Primary and lower secondary teachers need a small two-wheel robot car that carries a BBC micro:bit, so that a class can see its programs move. Pupils make it follow a taped line, stop short of a wall and draw with a felt pen. They handle it roughly, fit its wheels themselves and change its cells. It is used indoors, on tables and smooth floors, and goes back in a shared tray.

The maker builds classroom electronics kits. Hand assembly is its dearest resource, and any mould must pay for itself within two years' sales. Schools already own common hobby drive units and wheels, so the car's wheels must fit those units, and its own drive units must fit the mounts made for them.

| Need | Target or limit |
|---|---|
| Yearly volume | 20,000 |
| Footprint | at most 125 x 100 mm |
| Mass, ready to run | at most 300 g |
| Supply | AA cells, 6 V nominal |
| Running time | 4 h at about 2 W; 3 W at most with all lights on |
| Speed, level floor | at least 0.25 m/s |
| Pen | up to 9 mm across, 20 g, at the point the car turns about |
| Line | black tape, 12 mm wide |
| Hand loads | 60 N pressing a wheel on; 40 N leaning on the drive; 0.15 N m forcing a wheel |
| Controller | edge card 51.6 mm wide, 1.6 mm thick, removable |
| Drive shaft | 5.4 mm across, 3.7 mm over two flats |
| Drive unit fixing | two 3 mm cross holes, 17.5 mm apart, 20.2 mm behind the shaft |
| Accessories | two hobby servos on three-pin 2.54 mm plugs |
| Safety | EN 62115; a short across bare metal must not overheat |
| Factory cost | at most 14 euros without controller and cells |

**Design reasoning**

**What the car has to push and survive**

Driving is light work. If all 300 g were dragged at a friction of 0.3, the force would be 0.9 N, or 0.015 N m at each wheel of 34 mm radius. Even with full grip, each tyre slips at about 0.05 N m (1.5 N x 34 mm). The hands are the real load: 60 N along the axle, 40 N downward, and 0.15 N m through the gears from the wrong end.

**One board as frame and wiring**

A moulded tray is the obvious frame. It would still need a board for the controller's socket, and then a loom to motors, cells and sensors, wired by hand. I make the board itself the frame: FR4, 1.6 mm thick, 111 mm long and 80 mm wide, cut in to 68.6 mm beside the wheels. It costs more board area but saves a large mould and all loose wires, which serves the cost aim.

Leaning 40 N on one gearbox puts up to 30 N on its wheel, 21.9 mm outside the gearbox's middle. That bends the board with 0.65 N m. If only the 16 mm under the mount worked, less two 2 mm holes, the stress would be 650 / (12 x 1.6² / 6) = 130 MPa. Doubled at the holes' edges, it still stays under FR4's 340 MPa or so.

**Keeping the middle free for the pen**

The pen must stand midway between the wheels, so nothing else may. Motors laid along the axle don't fit: two motors of 27.7 mm, two wheels of 11.75 mm and a 10 mm pen hole take 89 of the 100 mm, leaving 11 mm for both gear trains. The motors therefore lie fore and aft and drive through a right angle.

A drive unit with a shaft end on each side also loses. An inner end as long as the outer one, 10 mm, would stop 0.6 mm from the pen's centre line. I close the gearbox on its inner side, which leaves 21 mm between the two.

The tyres, stretched onto their wheels, carry the axle at 34 mm, and the car rests about 5.2 degrees nose up. With the hole on the axle, the tip of a pen square to the board would land 34 mm x sin 5.2° = 3.1 mm too far forward. The hole sits only 2.7 mm behind the axle, and must move back 0.4 mm before release. In the board's 1.6 mm alone, a 9 mm pen could lean 18 degrees and stray 7 mm at its tip. A moulded ABS guide, 22 mm tall, therefore stands over the hole, held from below by two screws like the saddles'. Board and guide together keep that pen within about 2.4 degrees, or 1.4 mm at its tip. The guide's mould needs no slides.

**Cells, balance and the third support**

Four alkaline cells give 6 V. Side by side they form a block 58 mm wide, which must sit wholly behind the pen and load the tail. Two long holders with two cells each, 40.6 mm apart, leave a strip of 23.6 mm for the pen and the line sensors. The cells' centre is then only 6 mm behind the axle.

With the motors also behind the axle, the car rests on its tail. A ball caster would be another part to buy and fit. Instead each holder's rear wall carries a rounded skid, 15.7 mm below the board, while the thickest cell reaches 15.3 mm. The car stands about 5.2 degrees nose up.

**Forty-eight to one in a 22.4 mm case**

The bought 130-size motor gives 2.2 mN m at 4,320 rpm, so 48:1 gives 90 rpm. After a 3:1 crown stage, two further meshes would need 4:1 each. At module 0.75, a 10-tooth pinion would need a 30 mm wheel, too tall for the case. I use three further meshes: 9 to 36 teeth at module 0.5, then 10 to 20 twice at module 0.75. All have 11.25 mm centres, so two axes carry every gear but the motor's pinion, and the second gear idles on the output shaft.

| At each wheel | N m |
|---|---|
| Needed on a level floor | 0.015 |
| Tyre slips | 0.05 |
| Motor's rated point, about 74% through the gears | 0.078 |
| Current limit, 0.45 A x 0.2 N m/A | 0.09 |
| Forced by hand | 0.15 |

Forcing a wheel puts 0.15 / 0.0075 = 20 N on the last mesh. Over 2.8 mm of face that is 20 / (2.8 x 0.75 x 0.3) = 32 MPa, with a form factor near 0.3. The current limit also holds a stalled motor to 0.45² x 8 = 1.6 W, where 6 V alone would make 4.5 W.

The gears are moulded, acetal against nylon at every mesh. The second gear on its journal is acetal on acetal; I accept that with grease, because the load there is small, about 1 N at the teeth on a level floor.

**Holding the drives down**

A moulded ABS saddle straddles each gearbox, with four 1.7 mm screws from below. Its feet stand 0.2 mm short of the board, so the screws squeeze the gearbox down. The 60 N push acts 11.2 mm above the board and lifts the two outer screws with 60 x 11.2 / 26.5 = 25 N together. Inside the gearbox the push runs from the shaft through the second gear to a boss, backed by crossed ribs.

A soft TPU strap draws the motor into its cradle. Case, saddle, strap, wheel and holder are each the same on both sides, so one mould serves both.

**Wheels that pupils fit**

The ABS wheel pushes onto the standard flats, with four small ribs that crush and take up the tolerance. The rubber tyre, 67 mm across as moulded, stretches 1 mm into a groove. That groove costs two slides in the mould, but the tyre needs no glue.

**Eyes and electronics**

A bought HC-SR04 ultrasonic module looks forward over the board's front edge. Two TCRT5000 reflective sensors, 14 mm apart, straddle the tape from a small plug-in board. They sit about 8 mm above the floor when the car rests on its skids, and 0.5 mm above the cells' underside when it is level.

The controller stands in a bought edge socket. Small parts go under the board. The slide switch carries only the gate current of the transistors that cut off the cells. A fuse between the holders guards the four cells as a chain, which supplies up to 2.6 A in use, and each servo header has its own resettable 0.75 A fuse. Metal that bridges the two ends of one holder bypasses the first fuse, and two shorted cells get hot enough to burn a hand. Before release each holder's bare metal and the first fuse's ends must be out of reach once the cells are in, the solder tails on top of the board included. What has to be worked out is a cover that also closes each holder's open side. Only 0.4 mm is left between the thickest cell and the skid's height, so longer skids must come with it, and they change the stance and the pen hole's place.

**No cables**

A small upright board beside each motor takes its two tags down to two tenons, soldered in plated slots in the chassis. The cells' contacts end in solder tails that pass straight through the board.

**Assembly and service**

1. Press on the pinion, set the crown and second gears in the case, lay in the motor, add the third gear and output shaft, which lie over its pinion and the second gear, close the cover with two screws, set the link board over the motor's tags and hook on the strap.
2. Reflow the chassis and solder its headers.
3. Stand the gearmotors on it, fit the saddles and the pen guide and tighten the screws. Only then solder the link boards, so that the screws don't pull on the joints.
4. Solder in the holders, plug in the sensors and test.
5. The user adds tyres, wheels, cells and controller.

The saddle screws stay in reach beside the holders. A drive unit comes out after four screws and the link board's joints, which the holder's edge partly covers.

**Check against the brief**

| Target | Verdict |
|---|---|
| Footprint | met: 111.4 x 90 mm over the switch knob and wheels, of 125 x 100 mm |
| Mass | met: about 250 g, estimated, of 300 g |
| 6 V from AA cells | met: 4 x 1.5 V |
| 4 h, 2 W and 3 W | to be tested; four cells hold about 4 x 1.2 V x 2 Ah = 9.6 Wh against 8 Wh |
| Speed | met by calculation: 0.32 m/s at rated torque on 6 V; about 0.46 m/s on a level floor at 4.8 V; 0.25 m/s needed |
| Pen | met for size: 9 mm in a 10 mm hole; open for place: the tip lands 0.4 mm forward, and play lets it stray about 1.4 mm with a 9 mm pen and 4 mm with one of 7 mm, until the hole moves and the guide centres thin pens; steadiness to be tested |
| Line | to be tested |
| Stopping short of a wall | to be tested, with the beam about 5 degrees upward |
| Hand loads | to be tested, with drops and knocks; shaft and teeth work out near 33 MPa, where acetal yields at about 65 and moist nylon at about 40 |
| Controller, shaft, cross holes, servo plugs | met: 51.8 mm slot for the 51.6 mm card; 5.4 mm shaft, 3.7 mm over flats; 3 mm holes 17.5 mm apart, 20.2 mm back; two three-pin 2.54 mm headers |
| EN 62115 | missed for a short across one holder, until the bare metal of holders and first fuse is out of reach; the rest to be tested |
| Moulds | not shown: the tools for 13 moulded parts have to be set against what they save over 40,000 cars |
| Cost | not costed: parts and hand work have yet to be priced against 14 euros; the board as frame, the absence of a loom and the shared left and right parts serve it |

The model doesn't have the changes due before release yet: the bare metal of its holders and first fuse is still within reach, its pen hole sits 0.4 mm too far forward, and its guide doesn't centre thin pens.

I accept these weak spots:
- The car rocks forward under hard braking, and then its front cells touch the floor.
- The skids wear, and a worn one means unsoldering a holder.
- The nose-up stance tilts the ultrasonic beam upward.
- Without encoders, a straight run depends on matched motors and the user's program.

One more I can't accept: a thin pen has more play in its guide, and one of 7 mm can stray about 4 mm at its tip. The guide needs sprung fingers or sleeves to centre it.

design.py (build123d, millimetres) builds the pieces and their assembly, and ends with product, the parts list, where each made piece names the folder of its shop programs. Its other words: bodies: what moves as one, the first standing still; joins: how the copies of a body hold; joints: a tree, each at 0 in the pose drawn; holds_by: the pair that keeps a setting, or hand, or load; stops: copies that meet at the end of a range; couples: gears, screws, belts and cables; rolls: how it runs on the floor; cables: drawn only; order: each copy with the way it comes from, and how far; show: about six seconds of the product at work; set: formed after fitting; along: threaded on before the wire is fixed; yearly: how many are made in a year; spec: the ratings, loads, sizes and flows of such a product; drives: what moves each axis; tools: tool points with their payload. Part 1 of 2:

FILE: design.py
"""Two-wheel micro:bit buggy: a circuit board as its frame, two 48:1 gearmotors, four AA cells."""
import math

from build123d import *


# The chassis is laid out level: x along the axle to the left wheel, y to the rear, z up.
draft = 1
slim_draft = 0.6
shut_draft = 3
pcb = 1.6
pin_pitch = 2.54
pin_square = 0.64
contact_grip = 0.06

# Wheel and tyre
tyre_d = 67
tyre_cord = 4.5
overall_w = 90
rim_d = 64.4
rim_bore = 53.6
rim_w = 6.2
rim_edge = 0.5
wheel_w = 11.75
spokes = 5
spoke_sunk, spoke_t = 1.3, 3.2
spoke_back = spoke_sunk + spoke_t
spoke_root_r = 9.4
window_from, window_to = -9, 48
window_corner = 0.4
spoke_edge = 0.6
hub_d = 9.4
hub_hole = 2.3
stud_circle_r, stud_angle = 5.6, -29
stud_ring_d, stud_d, stud_depth = 3.6, 1.8, 0.4
hub_fit, hub_play, hub_press = 0.02, 0.1, 0.2  # tight on the round, free on the flats, tight on their four crush ribs
hub_rib, hub_rib_span, hub_lead = 0.3, 2.4, 0.4
tyre_stretch = 1  # on its diameter; it is drawn as moulded, sunk into its groove
wheel_turn = {"left": 48, "right": 78}
axle_z = tyre_d / 2

# Gearbox, with x from the output axis toward the motor and z along the shaft
box_x = 20
box_h, box_w = 22.4, 18.8
box_nose, box_tail = -11, 26.3
box_wall, bulkhead = 1.2, 1.6
box_corner, box_edge = 4.5, 0.8
room_corner, inner_r = 0.8, 0.3
tab_l, tab_w, tab_t, tab_hole = 4.3, 5, 2.5, 2.6
cradle_l, cradle_d, cradle_w = 11, 22.2, 17.4
fixing_x, fixing_span, fixing_d = 20.2, 17.5, 3  # the TT gearmotor's two cross holes
box_screw_x, box_screw_span = 23.2, 10.4
box_screw_d, box_screw_l, box_screw_head = 2.2, 13, 4.2
box_screw_pilot, box_screw_hole, box_screw_seat = 1.75, 2.5, 6.8
box_screw_boss, fixing_boss, dowel_boss = 6.2, 5, 3.5
dowels = [(x, s * y) for x, y in ((-8, 8.3), (24.2, 9.1)) for s in (1, -1)]
dowel_d, dowel_l, dowel_play = 1.4, 2, 0.25
peg_d, peg_h = 4, 0.9
hook_x, hook_l, hook_w, hook_h, hook_lip = 30.8, 3.4, 4, 2.2, 0.8
box_floor = box_w / 2 - box_wall
run_play, motor_play, unit_play = 0.15, 0.2, 0.1
rib_t, rib_h = 1, 3.8

# Gear train: 24/8 x 36/9 x 20/10 x 20/10 = 48
fine, coarse = (0.5, 20), (0.75, 25)  # module and pressure angle of the two fast stages and of the two slow ones
backlash, root_round = 0.1, 0.3  # the root's radius is in modules
pinion_teeth, pinion_shift, pinion_tip = 8, 0.2, 5.1
crown_teeth, crown_pinion_teeth, crown_pinion_shift, crown_pinion_tip = 24, 9, 0.35, 5.7
second_teeth, second_tip = 36, 18.8  # long teeth, to stay in mesh through the play of three bores
small_teeth, large_teeth, small_shift, small_tip = 10, 20, 0.2, 9.25
gear_centres = coarse[0] * (small_teeth + large_teeth) / 2
crown_back, crown_root, crown_tip, crown_top = -3.9, -2.7, -1.6, 2.75
crown_inner_d, crown_outer_d = 12, 14
crown_inner_tooth, crown_outer_tooth = (0.9, 0.35), (1.6, 0.15)  # width at root and tip
crown_pinion_top, crown_hub_d = 1, 3.7
second_back, second_face, second_shroud, second_top = -1.15, 0.7, 2.4, 4.8
third_back, third_face, third_top = 2.9, 4.6, 8
output_back, output_face, output_collar = 5, 7.8, 8
gear_pin_d, gear_pin_l = 2, 18
gear_pin_foot, gear_pin_float = -8.6, 0.3
gear_pin_boss, journal_boss = 4.4, 7
journal_d, journal_end, journal_core = 4.2, -7.5, 1.6
collar_d = 7.4
shaft_d, shaft_flats, shaft_end, flat_l = 5.4, 3.7, 19.4, 8.8  # the TT gearmotor's double-flat shaft
shaft_hole = 1.9
pinion_face, pinion_hub_l, pinion_hub_d = 4, 2, 3.6
pinion_press, pinion_floor, pinion_lead = 0.03, 0.8, 0.3

# Motor, size 130, with z along its shaft from the can's front face
motor_d, motor_w = 20, 15
can_l, can_wall = 19.2, 0.5
cap_l, cap_wall = 5.8, 1
cap_boss_d, cap_boss_l = 10, 2.7
nose_d, nose_l = 6, 1.6
motor_shaft_d, motor_shaft_l, motor_shaft_tail = 2, 9.5, 28.6
knurl_d, knurl_l, knurl_ridges = 2.17, 4, 12
crimp_w, crimp_l, crimp_t = 2, 3, 0.5
key_w, key_l = 4.6, 1.4
magnet_bore, magnet_w, magnet_from, magnet_l = 14, 11, 2.5, 12.5
stack_d, stack_from, stack_l = 13.2, 4.2, 9
pole_w, pole_gap, shoe_t, coil_t = 2, 2.2, 0.9, 1.4
commutator_d, commutator_from = 3.8, 18.3
tag_span, tag_from, tag_w, tag_t, tag_out = 10.4, 21.2, 1.4, 0.25, 2.5
volts, motor_ohms, wheel_torque_per_amp = 6, 8, 0.2  # N m at the wheel
sense_volts, sense_ohms = 0.15, 0.33  # the bridge chops each motor's current at this drop
motor_amps = sense_volts / sense_ohms

# Link board, one on the inner side of each motor, and strap
link_from, link_l, link_h = 41.3, 12, 19.7
link_front_r, link_rear_r = 8, 0.5
tenon_w, tenon_l, tenon_pitch, router_r, slot_play = 3, 1.5, 6, 0.5, 0.3  # one tenon a pole, soldered in a plated slot
link_hole = 1.7
strap_w, strap_t, strap_bend = 8, 0.9, 1
strap_from, strap_hole = 27.8, 4
strap_stretch = 0.8  # it is drawn as moulded, half of this into the hooks and half into the motor

# Saddle
saddle_y, saddle_l = 14.25, 16
saddle_wall, gusset_t, saddle_play = 1.7, 2.3, 0.1
saddle_half, foot_h = 14.3, 3.6
saddle_nip = 0.2  # the feet stand this short, so that the screws squeeze the gearbox; drawn before they close the gap
gusset_knee, gusset_top, gusset_r = (13.1, 6), 12.1, 2
saddle_screw_x, saddle_screw_pitch = 12.2, 6
window_w, window_top = 4.2, 13.6
saddle_relief = (1.1, 0.35)  # at the foot and under the top
pad_h, pad_long, pad_wide = 1.4, (20.6, 10.8), (13.6, 13.6)
comb_pitch, comb_large, comb_small, comb_depth = 5.1, 3.8, 1.8, 1.6
saddle_screw_d, saddle_screw_l, saddle_screw_head = 1.7, 6.5, 3.2
saddle_screw_pilot, saddle_screw_hole = 1.3, 2

# Pen guide, over the chassis board's pen hole
guide_h, guide_wall = 22, 1
guide_foot_w, guide_foot_h = 4, 6

# Chassis board
deck_z = axle_z - box_h / 2
belly_z = deck_z - pcb
chassis_front, chassis_l, chassis_w = -48.6, 111, 80
chassis_rear = chassis_front + chassis_l
waist_w, waist_from, waist_to = 68.6, -35, 35.5
wing_side_y, wing_tip = -39, (37, -45.5)
wing_r, rear_r, notch_r = 4, 6, 1
pen_d, pen_y = 10, 2.7  # so far behind the axle, since the nose-up stance swings the pen's tip forward
accessory_y, accessory_hole, accessory_ring = 50.5, 4.3, 8
accessory_nut_d, accessory_nut_h, accessory_thread = 6, 3, 3
servo_x, servo_y = 37.3, 40.3
header_hole = 1

# Battery holder, with z from its back toward the open side and y toward its positive end
holder_x, holder_y = 20.3, 7.2
holder_l, holder_w, holder_h = 110.4, 17, 13.9
holder_peg_d, holder_peg_bore, holder_peg_l, holder_peg_hole = 4, 2.4, 1.4, 4.2  # takes a knock off the solder tails
holder_room = 14.7  # IEC LR6 (AA) cell, 13.7 to 14.5 across and 49.2 to 50.5 long
holder_floor, end_wall, end_corner, end_edge = 0.8, 1.9, 6, 0.8
side_h, relief_h, relief_l = 9, 8.4, 1.5
wing_h, wing_l, mid_wing_l, wing_slope = 12, 19.5, 22, 1.5
beads = [(s * y, length) for s in (1, -1) for y, length in ((6, 6), (42, 8))]  # middle and length, two pairs to a cell
bead_gap, bead_root, bead_crest = 12.7, 9.4, 11.3
trough_d, trough_h = 14.6, 1.8  # the floor thickens toward the walls, and so stiffens them
skid_r, skid_h = 2.5, 15.7  # on the negative end wall, at the rear
recess_d, recess_depth = 7.8, 0.8
lead_hole_d, lead_hole_span, lead_hole_z = 3, 10.8, 2.4
cell_d, cell_l, cell_edge, nub_d, nub_l = 14.3, 50.3, 0.5, 5.1, 1.2
cell_z = holder_floor + cell_d / 2
contact_t, contact_d, contact_tail_w, contact_proud = 0.4, 8, 1, 1.2
contact_hole = 1.4
eyelet_d, eyelet_bore, eyelet_head_d, eyelet_head_t = 2.4, 1.7, 4.1, 0.7
petals, petal_d, petal_t, petal_gap = 5, 5, 0.35, 24
spring_wire, spring_coils, spring_free = 0.6, 3.5, 9.5  # 1.5 N/mm: 9 N on the longest cells, 5 N on the shortest
spring_eye, spring_base, spring_tip = 3.2, 7.4, 5.1  # diameters to the wire's middle
holder_end = holder_l / 2 - end_wall
# The positive contact's seat stands proud by the spring's wire, so that one eyelet suits both ends.
seats = {"plus": holder_end - spring_wire, "minus": holder_end}
spring_l = sum(seats.values()) - 2 * contact_t - eyelet_head_t - 2 * cell_l

# Controller, BBC micro:bit V1, in its 2 x 40 way edge socket of 1.27 pitch
bit_y, bit_top = -19.3, 70
bit_w, bit_h, bit_corner = 51.6, 42, 3
ring_xs, ring_z, ring_d, ring_outer = (-21.6, -11.4, 0, 11.4, 21.6), 6.5, 4, 4.8
button_x, button_z, button_w, button_h = 20.2, 20.6, 6, 3.3
button_plate_t, button_cap_d, button_cap_h, button_post = 0.3, 3.5, 1.2, 4.4
leg_span, leg_w, leg_t, leg_l, leg_h = 4.5, 0.7, 0.3, 1.5, 1.1
matrix_z, matrix_pitch, led_size = 19.7, 4, (0.9, 1.7, 0.7)
usb_size, reset_x, jst_x, jst_size = (7.5, 5.5, 2.7), -8.5, -18, (8, 7, 5)
socket_l, socket_w, socket_h, socket_corner = 57.4, 5.6, 10.7, 1.2
socket_ways, socket_pitch, tail_l, tail_w, tail_t = 40, 1.27, 1.7, 0.5, 0.25

# Ultrasonic module, HC-SR04, on four pins at 2.54
sonar_y, sonar_w, sonar_h, sonar_t = -34.4, 45, 20.5, 1.3
sonar_lift = 0.2
sonar_hole, sonar_hole_inset = 1.8, 1.9
horn_span, horn_d, horn_l, horn_mouth, horn_depth = 26.2, 16, 12.3, 12.8, 6
mesh_t, mesh_pitch, mesh_hole, mesh_sunk = 0.2, 0.9, 0.55, 0.5
crystal_z, crystal_size = 17.6, (10.2, 3.7, 3.4)
sonar_pin_y, sonar_pin_z = -29.8, 1.6
sonar_socket_h = 3.6

# Line board and switch, under the chassis
line_w, line_from, line_l = 23, -22.3, 16
line_pin_y, line_ways, line_socket_h = -19.8, 5, 5
line_header_h, line_pin = 1, 4.5  # low, so that the sensors stay above the cells' underside
line_sensor_x, line_sensor_y = 7, -12.2
sensor_size, sensor_corner = (5.8, 10.2, 7), 1.65  # Vishay TCRT5000
sensor_leads, sensor_lead, sensor_lens_d = (2.54, 5.5), 0.5, 3
sensor_clip_span, sensor_clip_hole, sensor_index, sensor_index_hole = 3.8, 2.5, (2.45, 4.65), 1
header_h, header_pin, header_tail = 2.5, 6, 3
switch_y, switch_size, switch_wall, switch_travel = 59, (9, 3.6, 3.5), 0.5, 2  # C&K JS102011SAQN
switch_peg_span, switch_peg_d, switch_peg_l, switch_peg_hole = 6.8, 0.75, 0.7, 0.9
knob_w, knob_l = 1.5, 2


def lean(height, angle=draft):
    return height * math.tan(math.radians(angle))


def polar(r, angle):
    return r * math.cos(math.radians(angle)), r * math.sin(math.radians(angle))


def both_sides(half):
    """An outline that is symmetric about its second axis, from its right half."""
    return half + [(-x, y) for x, y in reversed(half)]


ON_FACE = (Align.CENTER, Align.CENTER, Align.MIN)


def drafted_pin(d, length):
    """A round hole or stud that stands on z = 0 and narrows upward from d."""
    with BuildPart() as pin:
        Cone(d / 2, d / 2 - lean(length, slim_draft), length, align=ON_FACE)
    return pin.part


# ---------------------------------------------------------------- wheel


def double_flat(d, flats):
    with BuildSketch() as section:
        Circle(d / 2)
        Rectangle(d + 1, flats, mode=Mode.INTERSECT)
    return section.sketch


def wheel_windows():
    """The five openings between the swept spokes, at the spokes' back."""
    with BuildSketch() as window:
        with BuildLine():
            corners = [polar(rim_bore / 2 + 0.7, a) for a in (window_from, (window_from + window_to) / 2, window_to)]
            ThreePointArc(*corners)
            Polyline(corners[2], (spoke_root_r, 0), corners[0])
        make_face()
        fillet(window.vertices(), window_corner)
    with BuildSketch(Plane.XY.offset(-spoke_back)) as windows:
        with PolarLocations(0, spokes):
            add(window.sketch)
    return windows.sketch


hub_depth = box_x + shaft_end - (overall_w / 2 - wheel_w)


def make_wheel():
    with BuildPart() as star:
        with BuildSketch(Plane.XY.offset(-spoke_back)):
            Circle(rim_bore / 2 + 1.5)
        extrude(amount=spoke_t)
        extrude(wheel_windows(), amount=spoke_t, dir=(0, 0, 1), taper=-draft, mode=Mode.SUBTRACT)
        fillet([e for w in star.faces().sort_by(Axis.Z)[-1].inner_wires() for e in w.edges()], spoke_edge)
        with BuildSketch(Plane.XY.offset(-spoke_sunk)):
            with PolarLocations(stud_circle_r, spokes, start_angle=stud_angle):
                RegularPolygon(stud_ring_d / 2, 6)
                Circle(stud_d / 2, mode=Mode.SUBTRACT)
        extrude(amount=-stud_depth, mode=Mode.SUBTRACT)
    with BuildPart() as wheel:
        with BuildSketch(Plane.XZ) as section:
            Polygon((rim_bore / 2, -spoke_back), (rim_bore / 2 + lean(rim_w - spoke_back), -rim_w), (rim_d / 2, -rim_w), (rim_d / 2, 0),
                    (rim_bore / 2 + lean(spoke_back), 0), align=None)
            fillet([v for v in section.vertices() if v.X > rim_bore / 2 + 0.01], rim_edge)
            with Locations(((tyre_d + tyre_stretch - tyre_cord) / 2, -rim_w / 2)):
                Circle(tyre_cord / 2, mode=Mode.SUBTRACT)
                mouth = both_sides([(tyre_cord / 2, 0), (tyre_cord / 2 + lean(tyre_cord, 2 * draft), tyre_cord)])
                Polygon(*[(r, z) for z, r in mouth], align=None, mode=Mode.SUBTRACT)
        revolve(axis=Axis.Z)
        add(star.part)
        with BuildSketch(Plane.XY.offset(-spoke_back)):
            Circle(hub_d / 2)
        extrude(amount=spoke_back - wheel_w, taper=draft)
        fillet([e for e in wheel.edges().filter_by(GeomType.CIRCLE) if abs(e.radius - hub_d / 2) < 0.001], 1)
        Hole(hub_hole / 2)
        bore = Plane.XY.offset(-wheel_w) * double_flat(shaft_d - hub_fit, shaft_flats + hub_play)
        extrude(bore, amount=hub_depth, mode=Mode.SUBTRACT)
        chamfer(wheel.faces().sort_by(Axis.Z)[0].inner_wires()[0].edges(), hub_lead)
        with BuildSketch(Plane.XY.offset(2 * hub_lead - wheel_w)):
            with PolarLocations((shaft_flats - hub_press) / 2, 2, start_angle=90), GridLocations(0, hub_rib_span, 1, 2):
                Polygon((0, 0), (hub_rib, -0.75 * hub_rib), (hub_rib, 0.75 * hub_rib), align=None)
        extrude(amount=hub_depth - 2 * hub_lead)
    return wheel.part


def make_tyre():
    with BuildPart() as tyre:
        Torus((tyre_d - tyre_cord) / 2, tyre_cord / 2)
    return tyre.part


# ---------------------------------------------------------------- gearbox

fixing_holes = [(fixing_x, s * fixing_span / 2) for s in (1, -1)]
box_screws = [(box_screw_x, s * box_screw_span / 2) for s in (1, -1)]
hook_under = cradle_w / 2 + hook_h - hook_lip
cradle_end = Plane((box_tail + cradle_l, 0, 0), z_dir=(1, 0, lean(1, shut_draft)))


def gearbox_outline(inset, tail):
    with BuildSketch() as outline:
        with Locations((box_nose + inset, 0)):
            Rectangle(tail - box_nose - inset, box_h - 2 * inset, align=(Align.MIN, Align.CENTER))
        fillet(outline.vertices().group_by(Axis.X)[0], box_corner - inset)
    return outline.sketch


def gear_room():
    """The room for the gears, between the corner bosses."""
    with BuildSketch() as room:
        add(gearbox_outline(box_wall, box_tail - bulkhead))
        for places, d in ((fixing_holes, fixing_boss), (box_screws, box_screw_boss), (dowels[:2], dowel_boss)):
            with Locations(*places):
                Circle(d / 2, mode=Mode.SUBTRACT)
        with Locations(*[(box_tail, s * box_h / 2) for s in (1, -1)]):
            Rectangle(2 * (box_tail - fixing_x), box_h - box_screw_span, mode=Mode.SUBTRACT)
        offset(amount=-room_corner)
        offset(amount=room_corner)
    return room.sketch


def hook_window():
    """The opening through the cradle under the hook's lip."""
    with BuildPart() as window:
        with BuildSketch(Plane.XY.offset(motor_w / 2 - 0.5)):
            with Locations((hook_x - hook_lip, 0)):
                Rectangle(2 * hook_lip + 0.3, hook_w + 0.6)
        extrude(amount=hook_under - motor_w / 2 + 0.5, taper=shut_draft)
    return window.part


def motor_room():
    """The cradle's inside; the motor's face stops on the bulkhead."""
    with BuildPart() as room:
        extrude(Plane.YZ.offset(box_tail - 1) * double_flat(motor_d + motor_play, motor_w + motor_play), amount=cradle_l + 1)
        split(bisect_by=Plane((box_tail, 0, motor_w / 2), z_dir=(1, 0, -lean(1, slim_draft))))
    return room.part


def gearbox_half():
    """What case and cover share; z rises from their joint."""
    with BuildPart() as room:
        extrude(gear_room(), amount=box_floor, taper=draft)
        fillet(room.edges().group_by(Axis.Z)[-1], inner_r)
    with BuildPart() as half:
        extrude(gearbox_outline(0, box_tail), amount=box_w / 2, taper=draft)
        fillet(half.edges().group_by(Axis.Z)[-1].sort_by(Axis.X)[:-1], box_edge)
        with BuildSketch():
            with Locations((box_nose, 0)):
                RectangleRounded(2 * tab_l, tab_w, 0.6)
            with Locations((box_nose - tab_l / 2, 0)):
                Circle(tab_hole / 2, mode=Mode.SUBTRACT)
        extrude(amount=tab_t / 2)
        extrude(Plane.YZ.offset(box_tail - 1) * double_flat(cradle_d, cradle_w), amount=cradle_l + 1)
        add(motor_room(), mode=Mode.SUBTRACT)
        split(bisect_by=Plane.XY)
        split(bisect_by=cradle_end, keep=Keep.BOTTOM)
        add(room.part, mode=Mode.SUBTRACT)
        with Locations(Plane.YZ.offset(box_tail)):
            Cylinder((nose_d + run_play) / 2, 2 * (box_tail - box_screw_x), mode=Mode.SUBTRACT)
        with BuildSketch(Plane.XZ):
            base, top = cradle_w / 2 - 0.2, cradle_w / 2 + hook_h
            Polygon((hook_x - hook_lip, base), (hook_x + hook_l, base), (hook_x + 1, top), (hook_x - hook_lip, top), align=None)
        extrude(amount=hook_w / 2, both=True)
        add(hook_window(), mode=Mode.SUBTRACT)
        with Locations(*fixing_holes):
            add(drafted_pin(fixing_d + 2 * lean(box_w / 2, slim_draft), box_w / 2), mode=Mode.SUBTRACT)
    return half.part


def journal_at(z):
    """The diameter of the output shaft's drafted inner journal."""
    return journal_d - 2 * lean(output_back - z, slim_draft)


def make_gearbox_case():
    with BuildPart() as case:
        add(gearbox_half())
        # Crossed ribs take the push that fits a wheel
        with BuildSketch(Plane.XY.offset(box_floor - rib_h)):
            Rectangle(rib_t, box_h - box_wall)
            with Locations((box_nose + box_wall / 2, 0)):
                Rectangle(gear_centres - box_nose - box_wall / 2, rib_t, align=(Align.MIN, Align.CENTER))
        extrude(amount=rib_h, taper=-draft)
        for x, boss_d, seat, bore in ((0, journal_boss, second_back, journal_at(second_back) + run_play), (gear_centres, gear_pin_boss, crown_back, gear_pin_d)):
            with BuildSketch(Plane.XY.offset(-seat)):
                with Locations((x, 0)):
                    Circle(boss_d / 2)
            extrude(amount=box_floor + seat, taper=-draft)
            with Locations((x, 0, -seat)):
                Cone(bore / 2 + 0.3, bore / 2 - 0.1, 0.4, align=ON_FACE, mode=Mode.SUBTRACT)
        with Locations((0, 0, -second_back)):
            add(drafted_pin(journal_at(second_back) + run_play, box_floor + second_back), mode=Mode.SUBTRACT)
        with Locations((gear_centres, 0, -crown_back)):
            Cylinder(gear_pin_d / 2, crown_back - gear_pin_foot, align=ON_FACE, mode=Mode.SUBTRACT)
        with Locations(*box_screws):
            add(drafted_pin(box_screw_pilot, box_floor), mode=Mode.SUBTRACT)
        with Locations(*[(x, y, box_w / 2) for x, y in dowels[2:]]):
            add(drafted_pin(dowel_d + 0.3, box_floor), rotation=(180, 0, 0), mode=Mode.SUBTRACT)
        with BuildSketch():
            with Locations(*dowels):
                Circle(dowel_d / 2)
        extrude(amount=-dowel_l)
        chamfer(case.edges().group_by(Axis.Z)[0], 0.3)
    return case.part


def make_gearbox_cover():
    with BuildPart() as cover:
        add(gearbox_half())
        with Locations((gear_centres, 0, box_w / 2)):
            Cylinder(peg_d / 2, peg_h, align=ON_FACE)
        chamfer([e for e in cover.edges().filter_by(GeomType.CIRCLE) if abs(e.center().Z - box_w / 2 - peg_h) < 0.01], 0.2)
        with Locations((0, 0, box_w / 2)):
            Cylinder(collar_d / 2, shaft_end - flat_l - box_w / 2 - 0.2, align=ON_FACE)
        with Locations((0, 0, box_floor)):
            Cylinder((shaft_d + run_play) / 2, box_w, align=ON_FACE, mode=Mode.SUBTRACT)
        with Locations((gear_centres, 0, box_floor)):
            Cylinder((gear_pin_d + run_play) / 2, gear_pin_foot + gear_pin_l + gear_pin_float - box_floor, align=ON_FACE, mode=Mode.SUBTRACT)
        with Locations(*box_screws):
            add(drafted_pin(box_screw_hole, box_screw_seat), mode=Mode.SUBTRACT)
            with Locations((0, 0, box_screw_seat)):
                Cylinder(box_screw_head / 2 + 0.1, box_w, align=ON_FACE, mode=Mode.SUBTRACT)
        with Locations(*dowels):
            add(drafted_pin(dowel_d + dowel_play, box_screw_seat - 0.5), mode=Mode.SUBTRACT)
    return cover.part


def involute_teeth(form, teeth, shift, tip_d=None):
    """A spur gear's outline with rounded roots, and one tooth on x."""
    module, alpha = form[0], math.radians(form[1])
    pitch_r = module * teeth / 2
    base_r, root_r = pitch_r * math.cos(alpha), pitch_r - module * (1.25 - shift)
    tip_r = tip_d / 2 if tip_d else pitch_r + module * (1 + shift)
    thickness = module * (math.pi / 2 + 2 * shift * math.tan(alpha)) - backlash / 2

    def half_angle(r):
        roll = math.acos(min(base_r / r, 1))
        return math.degrees(thickness / (2 * pitch_r) + math.tan(alpha) - alpha - math.tan(roll) + roll)

    start_r = max(base_r, root_r + 1.2 * root_round * module)
    radii = (start_r, (start_r + tip_r) / 2, tip_r)
    rise, fall = ([polar(r, side * half_angle(r)) for r in radii] for side in (-1, 1))
    rise_foot, fall_foot = (polar(root_r, side * half_angle(root_r)) for side in (-1, 1))
    with BuildLine() as tooth:
        FilletPolyline(polar(root_r, -180 / teeth), rise_foot, rise[0], radius=root_round * module)
        ThreePointArc(*rise)
        Line(rise[2], fall[2])
        ThreePointArc(*fall)
        FilletPolyline(fall[0], fall_foot, polar(root_r, 180 / teeth), radius=root_round * module)
    with BuildSketch() as outline:
        make_face([edge.rotate(Axis.Z, k * 360 / teeth) for k in range(teeth) for edge in tooth.edges()])
    return outline.sketch


def make_pinion():
    """z runs from its tip toward the motor. It is pressed on until the shaft's end meets the floor of its bore."""
    with BuildPart() as pinion:
        extrude(involute_teeth(fine, pinion_teeth, pinion_shift, pinion_tip), amount=pinion_face)
        with Locations((0, 0, pinion_face)):
            Cylinder(pinion_hub_d / 2, pinion_hub_l, align=ON_FACE)
        with Locations((0, 0, pinion_face + pinion_hub_l)):
            Hole((motor_shaft_d - pinion_press) / 2, pinion_face + pinion_hub_l - pinion_floor)
        chamfer(pinion.faces().sort_by(Axis.Z)[-1].inner_wires()[0].edges(), pinion_lead, pinion_lead / 2)
    return pinion.part


def make_crown_gear():
    with BuildPart() as tooth:
        for d, (root_w, tip_w) in ((crown_inner_d, crown_inner_tooth), (crown_outer_d, crown_outer_tooth)):
            with BuildSketch(Plane.YZ.offset(d / 2)):
                Polygon(*both_sides([(root_w / 2, crown_root), (tip_w / 2, crown_tip)]), align=None)
        loft(ruled=True)
    with BuildPart() as gear:
        with Locations((0, 0, crown_back)):
            Cylinder(crown_outer_d / 2 + 0.1, crown_root - crown_back, align=ON_FACE)
            Cylinder(crown_hub_d / 2 - 0.1, crown_top - crown_back, align=ON_FACE)
        with PolarLocations(0, crown_teeth):
            add(tooth.part)
        extrude(Plane.XY.offset(crown_root) * involute_teeth(fine, crown_pinion_teeth, crown_pinion_shift, crown_pinion_tip), amount=crown_pinion_top - crown_root)
        Hole((gear_pin_d + run_play) / 2)
    return gear.part


def compound_gear(wheel, back, face, top):
    with BuildPart() as gear:
        extrude(Plane.XY.offset(back) * wheel, amount=face - back)
        extrude(Plane.XY.offset(face) * involute_teeth(coarse, small_teeth, small_shift, small_tip), amount=top - face)
    return gear.part


def make_second_gear():
    """A shroud ties the pinion's teeth together where they don't mesh."""
    with BuildPart() as gear:
        add(compound_gear(involute_teeth(fine, second_teeth, -crown_pinion_shift, second_tip), second_back, second_face, second_top))
        with Locations((0, 0, second_face)):
            Cylinder(small_tip / 2 + 0.1, second_shroud - second_face, align=ON_FACE)
        with Locations((0, 0, second_top)):
            add(drafted_pin(journal_at(second_top) + run_play, second_top - second_back), rotation=(180, 0, 0), mode=Mode.SUBTRACT)
    return gear.part


def make_third_gear():
    with BuildPart() as gear:
        add(compound_gear(involute_teeth(coarse, large_teeth, -small_shift), third_back, third_face, third_top))
        Hole((gear_pin_d + run_play) / 2)
    return gear.part


def make_output_shaft():
    with BuildPart() as shaft:
        extrude(Plane.XY.offset(output_back) * involute_teeth(coarse, large_teeth, -small_shift), amount=output_face - output_back)
        with Locations((0, 0, output_back)):
            add(drafted_pin(journal_d, output_back - journal_end), rotation=(180, 0, 0))
        for d, start, end in ((collar_d, output_face, output_collar), (shaft_d, output_collar, shaft_end - flat_l)):
            with Locations((0, 0, start)):
                Cylinder(d / 2, end - start, align=ON_FACE)
        extrude(Plane.XY.offset(shaft_end - flat_l) * double_flat(shaft_d, shaft_flats), amount=flat_l)
        ends = shaft.edges().group_by(Axis.Z)
        chamfer(ends[0] + ends[-1], 0.3)
        with Locations((0, 0, shaft_end)):
            add(drafted_pin(shaft_hole, shaft_end - output_back - 1.5), rotation=(180, 0, 0), mode=Mode.SUBTRACT)
        with Locations((0, 0, journal_end)):
            add(drafted_pin(journal_core, output_back - journal_end - 1), mode=Mode.SUBTRACT)
    return shaft.part


def make_gear_pin():
    with BuildPart() as pin:
        Cylinder(gear_pin_d / 2, gear_pin_l, align=ON_FACE)
        chamfer(pin.edges().filter_by(GeomType.CIRCLE), 0.2)
    return pin.part


def pan_screw(d, length, head_d, head_h, point):
    with BuildPart() as screw:
        with BuildSketch(Plane.XZ) as section:
            tip_d, tip_l = point
            Polygon((0, -length), (tip_d / 2, -length), (d / 2, tip_l - length), (d / 2, 0), (head_d / 2, 0), (head_d / 2, head_h), (0, head_h), align=None)
            fillet(section.vertices().group_by(Axis.Y)[-1].sort_by(Axis.X)[-1], head_h / 2)
        revolve(axis=Axis.Z)
        with BuildSketch(Plane.XY.offset(head_h)):
            Rectangle(d, d / 4)
            Rectangle(d / 4, d)
        extrude(amount=-head_h / 2, mode=Mode.SUBTRACT)
    return screw.part


def make_gearbox_screw():
    return pan_screw(box_screw_d, box_screw_l, box_screw_head, 1.8, (0.4, 1.8))


strap_gap = motor_w / 2 + pcb
strap_back = box_tail + can_l + cap_l + cap_boss_l - strap_stretch / 2
strap_eye, strap_window = hook_x + strap_stretch / 2, hook_l


def strap_profile(out):
    with BuildSketch() as profile:
        with Locations((strap_back + out, 0)):
            Rectangle(strap_back + out - strap_from, 2 * (strap_gap + out), align=(Align.MAX, Align.CENTER))
        fillet(profile.vertices().group_by(Axis.X)[-1], strap_bend + out)
    return profile.sketch


def make_motor_strap():
    """A soft U that draws the motor into its cradle; its legs lie to either side in y, and either may pass over the link board."""
    with BuildPart() as strap:
        extrude(strap_profile(strap_t) - strap_profile(0), amount=strap_w / 2, both=True)
        fillet(strap.edges().filter_by(Axis.Y).group_by(Axis.X)[0], 1.5)
        with Locations((strap_eye, 0)):
            Box(strap_window, 2 * (strap_gap + strap_t), hook_w + 0.2, align=(Align.MIN, Align.CENTER, Align.CENTER), mode=Mode.SUBTRACT)
        with Locations(Plane.YZ.offset(strap_back)):
            Cylinder(strap_hole / 2, strap_t, align=ON_FACE, mode=Mode.SUBTRACT)
    return strap.part


# ---------------------------------------------------------------- motor (bought)


def rim_strips(width, z, depth=crimp_t):
    """Two strips of the motor's skin, one in the middle of each round side."""
    with BuildSketch(Plane.XY.offset(z)) as strips:
        Circle(motor_d / 2)
        Circle(motor_d / 2 - depth, mode=Mode.SUBTRACT)
        Rectangle(motor_d, width, mode=Mode.INTERSECT)
    return strips.sketch


def make_motor_can():
    with BuildPart() as can:
        extrude(double_flat(motor_d, motor_w), amount=-can_l)
        fillet(can.edges().group_by(Axis.Z)[-1], 0.6)
        extrude(Plane.XY.offset(-can_wall) * double_flat(motor_d - 2 * can_wall, motor_w - 2 * can_wall), amount=can_wall - can_l, mode=Mode.SUBTRACT)
        extrude(rim_strips(key_w, key_l - can_l), amount=key_l, dir=(0, 0, -1), mode=Mode.SUBTRACT)
        extrude(rim_strips(crimp_w, key_l - can_l), amount=key_l + crimp_l, dir=(0, 0, -1))
        Cylinder(nose_d / 2, nose_l, align=ON_FACE)
        Hole((motor_shaft_d + unit_play / 2) / 2)
    return can.part


def make_motor_magnet():
    with BuildPart() as magnet:
        with BuildSketch(Plane.XY.offset(-magnet_from)):
            Circle(motor_d / 2 - can_wall)
            Circle(magnet_bore / 2, mode=Mode.SUBTRACT)
            Rectangle(motor_d, magnet_w, align=(Align.MIN, Align.CENTER), mode=Mode.INTERSECT)
        extrude(amount=-magnet_l)
    return magnet.part


def make_motor_brush():
    """Solder tag and leaf in one strip."""
    with BuildPart() as brush:
        with BuildSketch():
            path = [(tag_span / 2 - tag_t / 2, motor_w / 2 + tag_out), (tag_span / 2 - tag_t / 2, 4.5), (commutator_d / 2, 1.5), (commutator_d / 2, -2)]
            Polygon(*path, *[(x + tag_t, y) for x, y in reversed(path)], align=None)
        extrude(amount=tag_w / 2, both=True)
    return brush.part


brush_places = [Pos(0, 0, -tag_from) * Rot(0, a, 0) for a in (0, 180)]


def make_motor_end_cap():
    with BuildPart() as cap:
        extrude(Plane.XY.offset(-can_l) * double_flat(motor_d, motor_w), amount=-cap_l)
        fillet(cap.edges().group_by(Axis.Z)[0], 1.5)
        with BuildSketch(Plane.XY.offset(-can_l - cap_l)):
            Circle(cap_boss_d / 2)
        extrude(amount=-cap_boss_l)
        fillet(cap.edges().group_by(Axis.Z)[0], 0.6)
        extrude(Plane.XY.offset(-can_l) * double_flat(motor_d - 3 * cap_wall, motor_w - 2 * cap_wall), amount=cap_wall - cap_l, mode=Mode.SUBTRACT)
        # Two ribs beside each of the can's tabs key the cap to it
        extrude(rim_strips(key_w, -can_l, 1.5 * cap_wall), amount=cap_l, dir=(0, 0, -1))
        extrude(rim_strips(key_w, key_l - can_l), amount=key_l, dir=(0, 0, -1))
        extrude(rim_strips(crimp_w, key_l - can_l), amount=key_l + cap_l, dir=(0, 0, -1), mode=Mode.SUBTRACT)
        with Locations(*brush_places):
            add(make_motor_brush(), mode=Mode.SUBTRACT)
        Cylinder((motor_shaft_d + unit_play / 2) / 2, 2 * motor_shaft_tail, mode=Mode.SUBTRACT)
    return cap.part


def make_motor_rotor():
    """Shaft with a straight knurl for the pinion, three-pole stack, varistor ring and commutator."""
    with BuildPart() as rotor:
        with BuildSketch(Plane.XY.offset(-stack_from)):
            Circle(stack_d / 2)
            Circle(stack_d / 2 - shoe_t, mode=Mode.SUBTRACT)
            with PolarLocations(stack_d / 2, 3, start_angle=60):
                Rectangle(4 * shoe_t, pole_gap, mode=Mode.SUBTRACT)
            with PolarLocations(0, 3):
                Rectangle((stack_d - shoe_t) / 2, pole_w, align=(Align.MIN, Align.CENTER))
            Circle(pole_w)
        extrude(amount=-stack_l)
        rear_thrust = can_l + cap_l - cap_wall - unit_play
        for d, start, end in ((motor_shaft_d, -motor_shaft_tail, motor_shaft_l), (commutator_d, -rear_thrust, -commutator_from),
                              (2 * commutator_d, -commutator_from, 1 - commutator_from), (commutator_d, -2, -can_wall - unit_play)):
            with Locations((0, 0, start)):
                Cylinder(d / 2, end - start, align=ON_FACE)
        chamfer(rotor.edges().group_by(Axis.Z)[-1], 0.3)
        with BuildSketch(Plane.XY.offset(motor_shaft_l - 1)):
            with PolarLocations(0, knurl_ridges):
                Polygon((knurl_d / 2, 0), (motor_shaft_d / 2 - 0.05, 0.1), (motor_shaft_d / 2 - 0.05, -0.1), align=None)
        extrude(amount=-knurl_l)
    return rotor.part


def make_motor_coil():
    with BuildPart() as coil:
        with BuildSketch(Plane.YZ.offset(pole_w)):
            with Locations((0, -stack_from - stack_l / 2)):
                RectangleRounded(pole_w + 2 * coil_t, stack_l + 2 * coil_t, coil_t)
                Rectangle(pole_w, stack_l, mode=Mode.SUBTRACT)
        extrude(amount=3.1)
    return coil.part


# ---------------------------------------------------------------- saddle

saddle_in = box_w / 2 + saddle_play
saddle_top = box_h + saddle_wall
saddle_flank = saddle_in + saddle_wall + lean(box_h - foot_h, slim_draft)
saddle_screws = [(sx * saddle_screw_x, sy * saddle_screw_pitch / 2) for sx in (1, -1) for sy in (1, -1)]
saddle_room = both_sides([(saddle_in + lean(box_h, slim_draft), 0), (saddle_in, box_h)])


def saddle_reliefs():
    """Tapered chamfers on the walls' four inner edges, so that the core shuts off at a slope."""
    with BuildPart() as reliefs:
        for sx, sy in ((1, 1), (1, -1), (-1, 1), (-1, -1)):
            for (x, z), size in zip(saddle_room, saddle_relief):
                with BuildSketch(Plane.XY.offset(z)):
                    with Locations((sx * x, sy * (saddle_l / 2 - lean(z, slim_draft)))):
                        RegularPolygon(size, 4)
            loft()
    return reliefs.part


def saddle_window():
    """The two windows of the wall at +x; the outer wall's front one takes the gearbox's peg."""
    with BuildPart() as window:
        for y in (-saddle_screw_pitch / 2, saddle_screw_pitch / 2):
            with BuildSketch(Plane.YZ.offset(saddle_in - 0.5)):
                with Locations((y, (foot_h + window_top) / 2)):
                    Rectangle(window_w, window_top - foot_h)
            extrude(amount=2 * saddle_half, taper=-slim_draft)
    return window.part


def saddle_grooves():
    """They lead the peg through the feet."""
    with BuildPart() as grooves:
        with BuildSketch():
            with GridLocations(0, saddle_screw_pitch, 1, 2):
                Rectangle(box_w + 2 * (peg_h + run_play), window_w + 2 * lean(foot_h, slim_draft))
        extrude(amount=foot_h, taper=slim_draft)
    return grooves.part


def make_saddle():
    with BuildPart() as saddle:
        with BuildSketch(Plane.XZ) as section:
            Polygon(*both_sides([(saddle_half, 0), (saddle_half - lean(foot_h), foot_h), gusset_knee, (gusset_top, saddle_top)]), align=None)
            fillet(section.vertices().group_by(Axis.Y)[-1], gusset_r)
            fillet([v for v in section.vertices() if abs(v.Y - gusset_knee[1]) < 0.01], 2 * gusset_r)
            Polygon(*saddle_room, align=None, mode=Mode.SUBTRACT)
            fillet([v for v in section.vertices() if abs(v.Y - box_h) < 0.01 and abs(v.X) < saddle_in + 0.01], inner_r)
        extrude(amount=saddle_l, both=True)
        with BuildSketch():
            Rectangle(4 * saddle_half, saddle_l)
        extrude(amount=saddle_top, taper=slim_draft, mode=Mode.INTERSECT)
        with BuildSketch(Plane.XY.offset(foot_h)):
            with GridLocations(2 * saddle_flank + saddle_half, 0, 2, 1):
                Rectangle(saddle_half, saddle_l - 2 * gusset_t)
        extrude(amount=saddle_top, taper=-slim_draft, mode=Mode.SUBTRACT)
        # Honeycomb pad
        with BuildSketch(Plane.XY.offset(saddle_top - 0.5)):
            RectangleRounded(*pad_long, 0.8)
            RectangleRounded(*pad_wide, 0.8)
        extrude(amount=pad_h + 0.5)
        with BuildSketch(Plane.XY.offset(saddle_top + pad_h)):
            with GridLocations(comb_pitch, comb_pitch, 4, 2):
                Circle(comb_large / 2)
            with GridLocations(comb_pitch, comb_pitch, 3, 3):
                Circle(comb_small / 2)
        extrude(amount=-comb_depth, taper=draft, mode=Mode.SUBTRACT)
        with PolarLocations(0, 2):
            add(saddle_window(), mode=Mode.SUBTRACT)
        add([saddle_reliefs(), saddle_grooves()], mode=Mode.SUBTRACT)
        with Locations(*saddle_screws):
            Cylinder(saddle_screw_pilot / 2, foot_h, align=ON_FACE, mode=Mode.SUBTRACT)
        split(bisect_by=Plane.XY.offset(saddle_nip))
    return saddle.part


def make_saddle_screw():
    return pan_screw(saddle_screw_d, saddle_screw_l, saddle_screw_head, 1.4, (0.3, 1.35))


# ---------------------------------------------------------------- pen guide

guide_screws = [(s * (box_x - saddle_screw_x), 0) for s in (1, -1)]  # in line with the saddles' inner screws


def make_pen_guide():
    """Its bore is narrowest at the top; the board's hole guides the pen below it."""
    bore_d = pen_d + 2 * lean(guide_h, slim_draft)
    with BuildPart() as guide:
        add(drafted_pin(bore_d + 2 * guide_wall, guide_h))
        with BuildSketch():
            SlotOverall(2 * (box_x - saddle_screw_x) + guide_foot_w, guide_foot_w)
        extrude(amount=guide_foot_h, taper=slim_draft)
        add(drafted_pin(bore_d, guide_h), mode=Mode.SUBTRACT)
        with Locations(*guide_screws):
            Cylinder(saddle_screw_pilot / 2, guide_foot_h - guide_wall, align=ON_FACE, mode=Mode.SUBTRACT)
    return guide.part


# ---------------------------------------------------------------- battery holder

ends = {"plus": 0, "minus": 180}


def room_side(z):
    return holder_room / 2 + lean(z - cell_z, slim_draft)


def room_end(z):
    return holder_end + 0.1 + lean(z - holder_floor, slim_draft)


def bead_windows():
    """The rooms under the eight beads that keep the cells in; they open through the floor."""
    wall, inner = room_side(bead_root) + 0.02, holder_room / 2 - 2.4
    with BuildPart() as windows:
        with BuildSketch(Plane.XZ):
            Polygon((inner, 0), (wall + lean(bead_root, slim_draft), 0), (wall, bead_root), (bead_gap / 2, bead_crest), (inner + lean(bead_crest, shut_draft), bead_crest), align=None)
            mirror(about=Plane.YZ)
        extrude(amount=holder_l / 2, both=True)
        with BuildSketch(Plane.YZ):
            for y, length in beads:
                with Locations((y, 0)):
                    Trapezoid(length + 1.6, wing_h, 90 - shut_draft, align=(Align.CENTER, Align.MIN))
        extrude(amount=holder_w, both=True, mode=Mode.INTERSECT)
    return windows.part


def end_wall_holes(seat):
    """The eyelet's hole and recess and the two lead holes of a wall at +y."""
    with BuildPart() as holes:
        with BuildSketch(Plane.XZ.offset(-holder_l / 2)):
            with Locations((0, cell_z)):
                Circle(recess_d / 2)
        extrude(amount=recess_depth)
        with BuildSketch(Plane.XZ.offset(-holder_l / 2)):
            with Locations((0, cell_z)):
                Circle((eyelet_d + run_play) / 2)
        extrude(amount=holder_l / 2 - seat)
        with BuildSketch(Plane.XZ.offset(-holder_l / 2)):
            with Locations(*[(s * lead_hole_span / 2, lead_hole_z) for s in (1, -1)]):
                Circle(lead_hole_d / 2)
        extrude(amount=end_wall - 0.1)
    return holes.part


def skid():
    """A rounded tongue on the negative end wall; the robot's tail slides on it."""
    with BuildPart() as tongue:
        with BuildSketch(Plane.XZ.offset(holder_l / 2)):
            with Locations((0, skid_h - skid_r)):
                Circle(skid_r)
        extrude(amount=room_end(skid_h) - holder_l / 2)
        fillet(tongue.edges().filter_by(GeomType.CIRCLE), end_edge)
    return tongue.part


def make_battery_holder():
    with BuildPart() as holder:
        with BuildSketch(Plane.XZ) as section:
            Trapezoid(holder_w, holder_h, 90 - slim_draft, align=(Align.CENTER, Align.MIN))
            fillet(section.vertices().group_by(Axis.Y)[-1], end_corner)
        extrude(amount=holder_l / 2, both=True)
        rims = holder.edges().group_by(Axis.Y)
        fillet([e for e in rims[0] + rims[-1] if e.center().Z > 0.1], end_edge)
        # The side walls stand straight up between the rounded ends
        wing_to = holder_end - relief_l
        with BuildSketch(Plane.XZ):
            Trapezoid(holder_w, wing_h, 90 - slim_draft, align=(Align.CENTER, Align.MIN))
        extrude(amount=wing_to, both=True)
        with BuildSketch(Plane.XY.offset(trough_h)):
            Rectangle(2 * room_side(trough_h), 2 * room_end(trough_h))
        extrude(amount=holder_h, taper=-slim_draft, mode=Mode.SUBTRACT)
        with Locations(Plane.XZ * Pos(0, holder_floor + trough_d / 2)):
            Cylinder(trough_d / 2, 2 * holder_end, mode=Mode.SUBTRACT)
        # Three wings a side carry the beads
        with BuildSketch(Plane.YZ):
            Polygon(*both_sides([(mid_wing_l / 2, wing_h), (mid_wing_l / 2 + wing_slope, side_h), (wing_to - wing_l - wing_slope, side_h), (wing_to - wing_l, wing_h),
                                 (wing_to - 0.5, wing_h), (wing_to, relief_h), (room_end(relief_h), relief_h), (room_end(holder_h), holder_h)]), align=None)
        extrude(amount=holder_w, both=True, mode=Mode.SUBTRACT)
        for y, length in beads:
            with BuildSketch(Plane.XZ.offset(y)):
                wall = holder_room / 2 + 0.3
                Polygon((wall, bead_root - 0.5), (wall, wing_h), (bead_gap / 2 + 0.4, wing_h), (bead_gap / 2, bead_crest + 0.2), (bead_gap / 2, bead_root), align=None)
                mirror(about=Plane.YZ)
            extrude(amount=length / 2, both=True)
        add(bead_windows(), mode=Mode.SUBTRACT)
        add(skid())
        with BuildSketch():
            Circle(holder_peg_d / 2)
        extrude(amount=-holder_peg_l)
        chamfer(holder.edges().group_by(Axis.Z)[0], 0.2)
        Cylinder(holder_peg_bore / 2, 2 * holder_peg_l, mode=Mode.SUBTRACT)
        # Each end has a raised seat for its contact, a flat for the contact's neck, and a slot for its tail
        for end, seat in seats.items():
            with BuildSketch(Plane.XY.offset(holder_floor)):
                with Locations(Rot(0, 0, ends[end]) * Pos(0, seat)):
                    Rectangle(petal_d, holder_l / 2 - recess_depth - seat, align=(Align.CENTER, Align.MIN))
            extrude(amount=(cell_d + petal_d) / 2, taper=slim_draft)
            with Locations(Rot(0, 0, ends[end])):
                add(end_wall_holes(seat), mode=Mode.SUBTRACT)
                with Locations((0, seat, holder_floor)):
                    Box(contact_neck_w + 0.4, 1.5, trough_h, align=(Align.CENTER, Align.MAX, Align.MIN), mode=Mode.SUBTRACT)
                    Box(contact_tail_w + 1, 1.1, holder_floor, align=(Align.CENTER, Align.MAX, Align.MAX), mode=Mode.SUBTRACT)
    return holder.part


contact_tail = cell_z + pcb + contact_proud
contact_neck, contact_neck_w = cell_z - holder_floor, 3


def contact_outline():
    """A ring under the eyelet's head, a neck that stands on the floor, and a solder tail along -y."""
    with BuildSketch() as outline:
        Circle(contact_d / 2)
        Rectangle(contact_neck_w, contact_neck, align=(Align.CENTER, Align.MAX))
        Rectangle(contact_tail_w, contact_tail, align=(Align.CENTER, Align.MAX))
        fillet([v for v in outline.vertices() if v.Y < -1], 0.25)
    return outline.sketch


def make_cell_contact():
    with BuildPart() as contact:
        extrude(contact_outline(), amount=contact_t)
        Hole((eyelet_d + run_play) / 2)
    return contact.part


eyelet_grip = spring_wire + contact_t + end_wall - recess_depth


def eyelet_tube(shank_l):
    with BuildPart() as eyelet:
        Cylinder(eyelet_head_d / 2, eyelet_head_t, align=ON_FACE)
        fillet(eyelet.edges().group_by(Axis.Z)[-1], 0.2)
        with BuildSketch():
            Circle(eyelet_d / 2)
        extrude(amount=-shank_l)
        Hole(eyelet_bore / 2)
    return eyelet.part


def make_eyelet():
    """As set: its end is split into a star."""
    with BuildPart() as eyelet:
        add(eyelet_tube(eyelet_grip))
        with BuildSketch(Plane.XY.offset(-eyelet_grip)):
            Circle(petal_d / 2)
            Circle(eyelet_bore / 2, mode=Mode.SUBTRACT)
            with PolarLocations(eyelet_d / 2 + 0.1, petals, start_angle=90):
                Polygon((0, 0), polar(petal_d / 2, -petal_gap), polar(petal_d / 2, petal_gap), align=None, mode=Mode.SUBTRACT)
        extrude(amount=-petal_t)
    return eyelet.part


def make_cell_spring():
    """As the cells press it: a flat eye that the eyelet's head clamps, a flat half turn outward, and a cone whose tip lets the eyelet through."""
    low, high = spring_wire / 2, spring_l - spring_wire / 2
    runs = [(0.75, (spring_eye, low), (spring_eye, low)), (0.5, (spring_eye, low), (spring_base, low)),
            (spring_coils, (spring_base, low), (spring_tip, high)), (0.5, (spring_tip, high), (spring_tip, high))]
    points, eighth = [], 0
    for turns, (d0, z0), (d1, z1) in runs:
        count = round(8 * turns)
        points += [(*polar((d0 + (d1 - d0) * k / count) / 2, 45 * (eighth + k)), z0 + (z1 - z0) * k / count) for k in range(count)]
        eighth += count
    with BuildPart() as spring:
        with BuildLine() as wire:
            Spline(*points)
        with BuildSketch(Plane(wire.line @ 0, z_dir=wire.line % 0)):
            Circle(spring_wire / 2)
        sweep(is_frenet=True)
    return spring.part


def make_cell():
    with BuildPart() as cell:
        Cylinder(cell_d / 2, cell_l - nub_l, align=ON_FACE)
        fillet(cell.edges().filter_by(GeomType.CIRCLE), cell_edge)
        Cylinder(nub_d / 2, cell_l, align=ON_FACE)
    return cell.part


# ---------------------------------------------------------------- boards

drive_xs = (box_x, -box_x)
link_y = link_from + link_l / 2
link_xs = [s * (box_x - (motor_w + pcb) / 2) for s in (1, -1)]
link_slot = (tenon_w + 4 * router_r, pcb + slot_play)
link_tags = [(box_tail + tag_from - link_y, box_h / 2 + s * tag_span / 2) for s in (1, -1)]
chassis_screws = [*[(x + dx, saddle_y + dy) for x in drive_xs for dx, dy in saddle_screws], *[(x, pen_y + y) for x, y in guide_screws]]
contact_pins = [(sx * holder_x, holder_y + sy * (seat - contact_t / 2)) for sx in (1, -1) for sy, seat in zip((-1, 1), seats.values())]
holder_pegs = [(s * holder_x, holder_y) for s in (1, -1)]
line_y = line_from + line_l / 2
line_sensors = [Pos(s * line_sensor_x, line_sensor_y - line_y) * Rot(0, 0, a) for s, a in ((1, 0), (-1, 180))]
switch_pegs = [(s * switch_peg_span / 2, switch_y) for s in (1, -1)]


def row(ways, pitch=pin_pitch):
    return [(k - (ways - 1) / 2) * pitch for k in range(ways)]

def chassis_outline():
    with BuildSketch() as outline:
        with BuildLine():
            side = [wing_tip, (chassis_w / 2, wing_side_y), (chassis_w / 2, waist_from), (waist_w / 2, waist_from),
                    (waist_w / 2, waist_to), (chassis_w / 2, waist_to), (chassis_w / 2, chassis_rear)]
            Polyline(*both_sides(side))
            ThreePointArc((-wing_tip[0], wing_tip[1]), (0, chassis_front), wing_tip)
        make_face()
        for ys, r in (((wing_tip[1], wing_side_y), wing_r), ((waist_from, waist_to), notch_r), ((chassis_rear,), rear_r)):
            fillet([v for v in outline.vertices() if any(abs(v.Y - y) < 0.001 for y in ys)], r)
    return outline.sketch


def make_chassis_board():
    with BuildPart() as board:
        extrude(chassis_outline(), amount=pcb, dir=(0, 0, 1))
        for d, places in ((pen_d, [(0, pen_y)]), (accessory_hole, [(0, accessory_y)]), (saddle_screw_hole, chassis_screws), (contact_hole, contact_pins),
                          (holder_peg_hole, holder_pegs), (switch_peg_hole, switch_pegs),
                          (header_hole, [(s * servo_x, servo_y + y) for s in (1, -1) for y in row(3)]), (header_hole, [(x, sonar_pin_y) for x in row(4)])):
            with Locations(*places):
                Hole(d / 2)
        with BuildSketch():
            with Locations(*[(x, link_y + y) for x in link_xs for y in row(2, tenon_pitch)]):
                SlotOverall(*link_slot, rotation=90)
        extrude(amount=pcb, mode=Mode.SUBTRACT)
    return board.part


def link_outline():
    with BuildSketch() as outline:
        Rectangle(link_l, link_h, align=(Align.CENTER, Align.MIN))
        with GridLocations(tenon_pitch, 0, 2, 1):
            Rectangle(tenon_w, tenon_l, align=(Align.CENTER, Align.MAX))
        front, rear = outline.vertices().group_by(Axis.Y)[-1].sort_by(Axis.X)
        fillet(front, link_front_r)
        fillet(outline.vertices().group_by(Axis.Y)[-1].sort_by(Axis.X)[-1], link_rear_r)
        fillet([v for v in outline.vertices() if abs(v.X) < link_l / 2 - 0.01 and v.Y < 0.01], router_r)
    return outline.sketch


def make_motor_link_board():
    with BuildPart() as board:
        extrude(link_outline(), amount=pcb)
        with Locations(*link_tags):
            Hole(link_hole / 2)
    return board.part


def line_outline():
    with BuildSketch() as outline:
        RectangleRounded(line_w, line_l, 1.5)
    return outline.sketch


def make_line_sensor_board():
    with BuildPart() as board:
        extrude(line_outline(), amount=pcb)
        with Locations(*[(x, line_pin_y - line_y) for x in row(line_ways)]):
            Hole(header_hole / 2)
        with Locations(*line_sensors):
            with GridLocations(*sensor_leads, 2, 2):
                Hole(header_hole / 2)
            with GridLocations(sensor_clip_span, 0, 2, 1):
                Hole(sensor_clip_hole / 2)
            with Locations(sensor_index):
                Hole(sensor_index_hole / 2)
    return board.part


# ---------------------------------------------------------------- connectors and switch (bought)

socket_floor = bit_top - bit_h - deck_z


def make_edge_socket():
    with BuildPart() as socket:
        with BuildSketch():
            RectangleRounded(socket_l, socket_w, socket_corner)
        extrude(amount=socket_h)
        with Locations((0, 0, socket_floor)):
            Box(bit_w + 0.2, pcb - contact_grip, socket_h, align=ON_FACE, mode=Mode.SUBTRACT)
        chamfer(socket.faces().sort_by(Axis.Z)[-1].inner_wires()[0].edges(), 0.5)
        with Locations((0, 0, socket_floor + 0.5)):
            with GridLocations(socket_pitch, 0, socket_ways, 1):
                Box(tail_w, pcb + 1.4, socket_h, align=ON_FACE, mode=Mode.SUBTRACT)
    return socket.part


def make_edge_socket_tails():
    with BuildPart() as tails:
        with GridLocations(socket_pitch, socket_w + tail_l, socket_ways, 2):
            Box(tail_w, tail_l, tail_t, align=ON_FACE)
    return tails.part


def pin_header(ways, height, pin):
    with BuildPart() as header:
        with BuildSketch() as body:
            with GridLocations(pin_pitch, 0, ways, 1):
                RectangleRounded(pin_pitch + 0.2, header_h, 0.5)
        extrude(amount=height)
        with Locations(*[(x, 0, -header_tail) for x in row(ways)]):
            Box(pin_square, pin_square, header_tail + height + pin, align=ON_FACE)
    return header.part


def pin_socket(ways, height, depth):
    with BuildPart() as socket:
        Box(ways * pin_pitch + 0.4, header_h, height, align=ON_FACE)
        with Locations(*[(x, 0, height - depth) for x in row(ways)]):
            Box(pin_square, pin_square - contact_grip, depth, align=ON_FACE, mode=Mode.SUBTRACT)
    return socket.part


def make_servo_header():
    return pin_header(3, header_h, header_pin)


def make_line_header():
    return pin_header(line_ways, line_header_h, line_pin)


def make_line_socket():
    return pin_socket(line_ways, line_socket_h, line_pin + 0.2)


def make_sonar_socket():
    return pin_socket(4, sonar_socket_h, sonar_socket_h)


def make_line_sensor():
    """Lamp and phototransistor side by side, their lenses sunk in the housing."""
    with BuildPart() as sensor:
        with BuildSketch() as outline:
            Rectangle(*sensor_size[:2])
            chamfer(outline.vertices().group_by(Axis.Y)[0], sensor_corner)
        extrude(amount=sensor_size[2])
        with Locations((0, 0, sensor_size[2])), GridLocations(0, sensor_lens_d + 1, 1, 2):
            Hole(sensor_lens_d / 2, 0.5)
        with BuildSketch():
            with GridLocations(*sensor_leads, 2, 2):
                Rectangle(sensor_lead, sensor_lead)
        extrude(amount=-header_tail)
    return sensor.part


def make_accessory_nut():
    with BuildPart() as nut:
        Cylinder(accessory_nut_d / 2, accessory_nut_h, align=ON_FACE)
        with BuildSketch():
            Circle((accessory_hole - 0.1) / 2)
        extrude(amount=0.2 - pcb)
        Hole(accessory_thread / 2)
    return nut.part


switch_room = [size - 2 * switch_wall for size in switch_size]


def make_power_switch():
    with BuildPart() as switch:
        Box(*switch_size, align=ON_FACE)
        with BuildSketch():
            with GridLocations(switch_peg_span, 0, 2, 1):
                Circle(switch_peg_d / 2)
        extrude(amount=-switch_peg_l)
        with Locations((0, 0, switch_size[2] / 2)):
            Box(*switch_room, mode=Mode.SUBTRACT)
            Box(knob_w + switch_travel + 0.2, switch_size[1], knob_w + 0.2, align=(Align.CENTER, Align.MIN, Align.CENTER), mode=Mode.SUBTRACT)
    return switch.part


def make_switch_slider():
    with BuildPart() as slider:
        Box(switch_room[0] - switch_travel, switch_room[1] - unit_play, switch_room[2] - unit_play)
        Box(knob_w, switch_size[1] / 2 + knob_l, knob_w, align=(Align.CENTER, Align.MIN, Align.CENTER))
    return slider.part


# ---------------------------------------------------------------- controller (bought): y up from its contacts, z out of its face

matrix_places = [(x, matrix_z + y) for x in row(5, matrix_pitch) for y in row(5, matrix_pitch)]


def make_controller():
    with BuildPart() as board:
        with BuildSketch() as outline:
            Rectangle(bit_w, bit_h, align=(Align.CENTER, Align.MIN))
            fillet(outline.vertices().group_by(Axis.Y)[-1], bit_corner)
            fillet(outline.vertices().group_by(Axis.Y)[0], 1)
            with Locations(*[(x, ring_z) for x in ring_xs]):
                Circle(ring_outer / 2, mode=Mode.SUBTRACT)
            with Locations(*[(s * x, y) for s in (1, -1) for x, y in ((24.6, button_z), (2.5, 37.6))]):
                Circle(0.45, mode=Mode.SUBTRACT)
            with Locations(*[(s * 3.7, 40.2) for s in (1, -1)]):
                SlotOverall(1.5, 0.8, rotation=90, mode=Mode.SUBTRACT)
        extrude(amount=-pcb)
        # Processor, interface chip, compass and accelerometer
        with BuildSketch(Plane.XY.offset(-pcb)):
            for x, y, size in ((17, 27, 6), (-14, 24, 5), (19, 18, 2), (19, 13, 2)):
                with Locations((x, y)):
                    Rectangle(size, size)
        extrude(amount=-0.9)
    return board.part


def make_controller_ring():
    with BuildPart() as ring:
        with BuildSketch():
            Circle(ring_outer / 2)
            Circle(ring_d / 2, mode=Mode.SUBTRACT)
        extrude(amount=-pcb)
    return ring.part


def make_controller_led():
    with BuildPart() as led:
        Box(*led_size, align=ON_FACE)
        chamfer(led.edges().filter_by(Axis.X).group_by(Axis.Z)[-1], 0.3)
    return led.part


def make_button_body():
    with BuildPart() as body:
        Box(button_w, button_w, button_h, align=ON_FACE)
        with Locations((0, 0, button_h)):
            with GridLocations(button_post, button_post, 2, 2):
                Cylinder(0.55, 2 * button_plate_t, align=ON_FACE)
    return body.part


def make_button_plate():
    with BuildPart() as plate:
        with BuildSketch(Plane.XY.offset(button_h)):
            RectangleRounded(button_w, button_w, 0.4)
            Circle(button_cap_d / 2, mode=Mode.SUBTRACT)
            with GridLocations(button_post, button_post, 2, 2):
                Circle(0.55, mode=Mode.SUBTRACT)
        extrude(amount=button_plate_t)
    return plate.part


def make_button_legs():
    """Four gull-wing legs."""
    with BuildPart() as legs:
        with BuildSketch(*[Plane.YZ.offset(x) for x in row(2, leg_span)]):
            with Locations((button_w / 2, 0)):
                Polygon((0, leg_h - leg_t), (leg_t, leg_h - leg_t), (leg_t, 0), (leg_l, 0), (leg_l, leg_t), (2 * leg_t, leg_t), (2 * leg_t, leg_h), (0, leg_h), align=None)
            mirror(about=Plane.YZ)
        extrude(amount=leg_w / 2, both=True)
    return legs.part


def make_button_cap():
    with BuildPart() as cap:
        with Locations((0, 0, button_h)):
            Cylinder(button_cap_d / 2, button_plate_t + button_cap_h, align=ON_FACE)
        fillet(cap.edges().group_by(Axis.Z)[-1], 0.3)
    return cap.part


def make_usb_socket():
    """Micro-USB B, its mouth toward +y."""
    with BuildPart() as usb:
        w, length, h = usb_size
        with BuildSketch(Plane.XZ) as section:
            Rectangle(w, h, align=(Align.CENTER, Align.MIN))
            chamfer(section.vertices().group_by(Axis.Y)[0], 0.8)
        extrude(amount=length)
        offset(amount=-0.3, openings=usb.faces().sort_by(Axis.Y)[-1])
    return usb.part
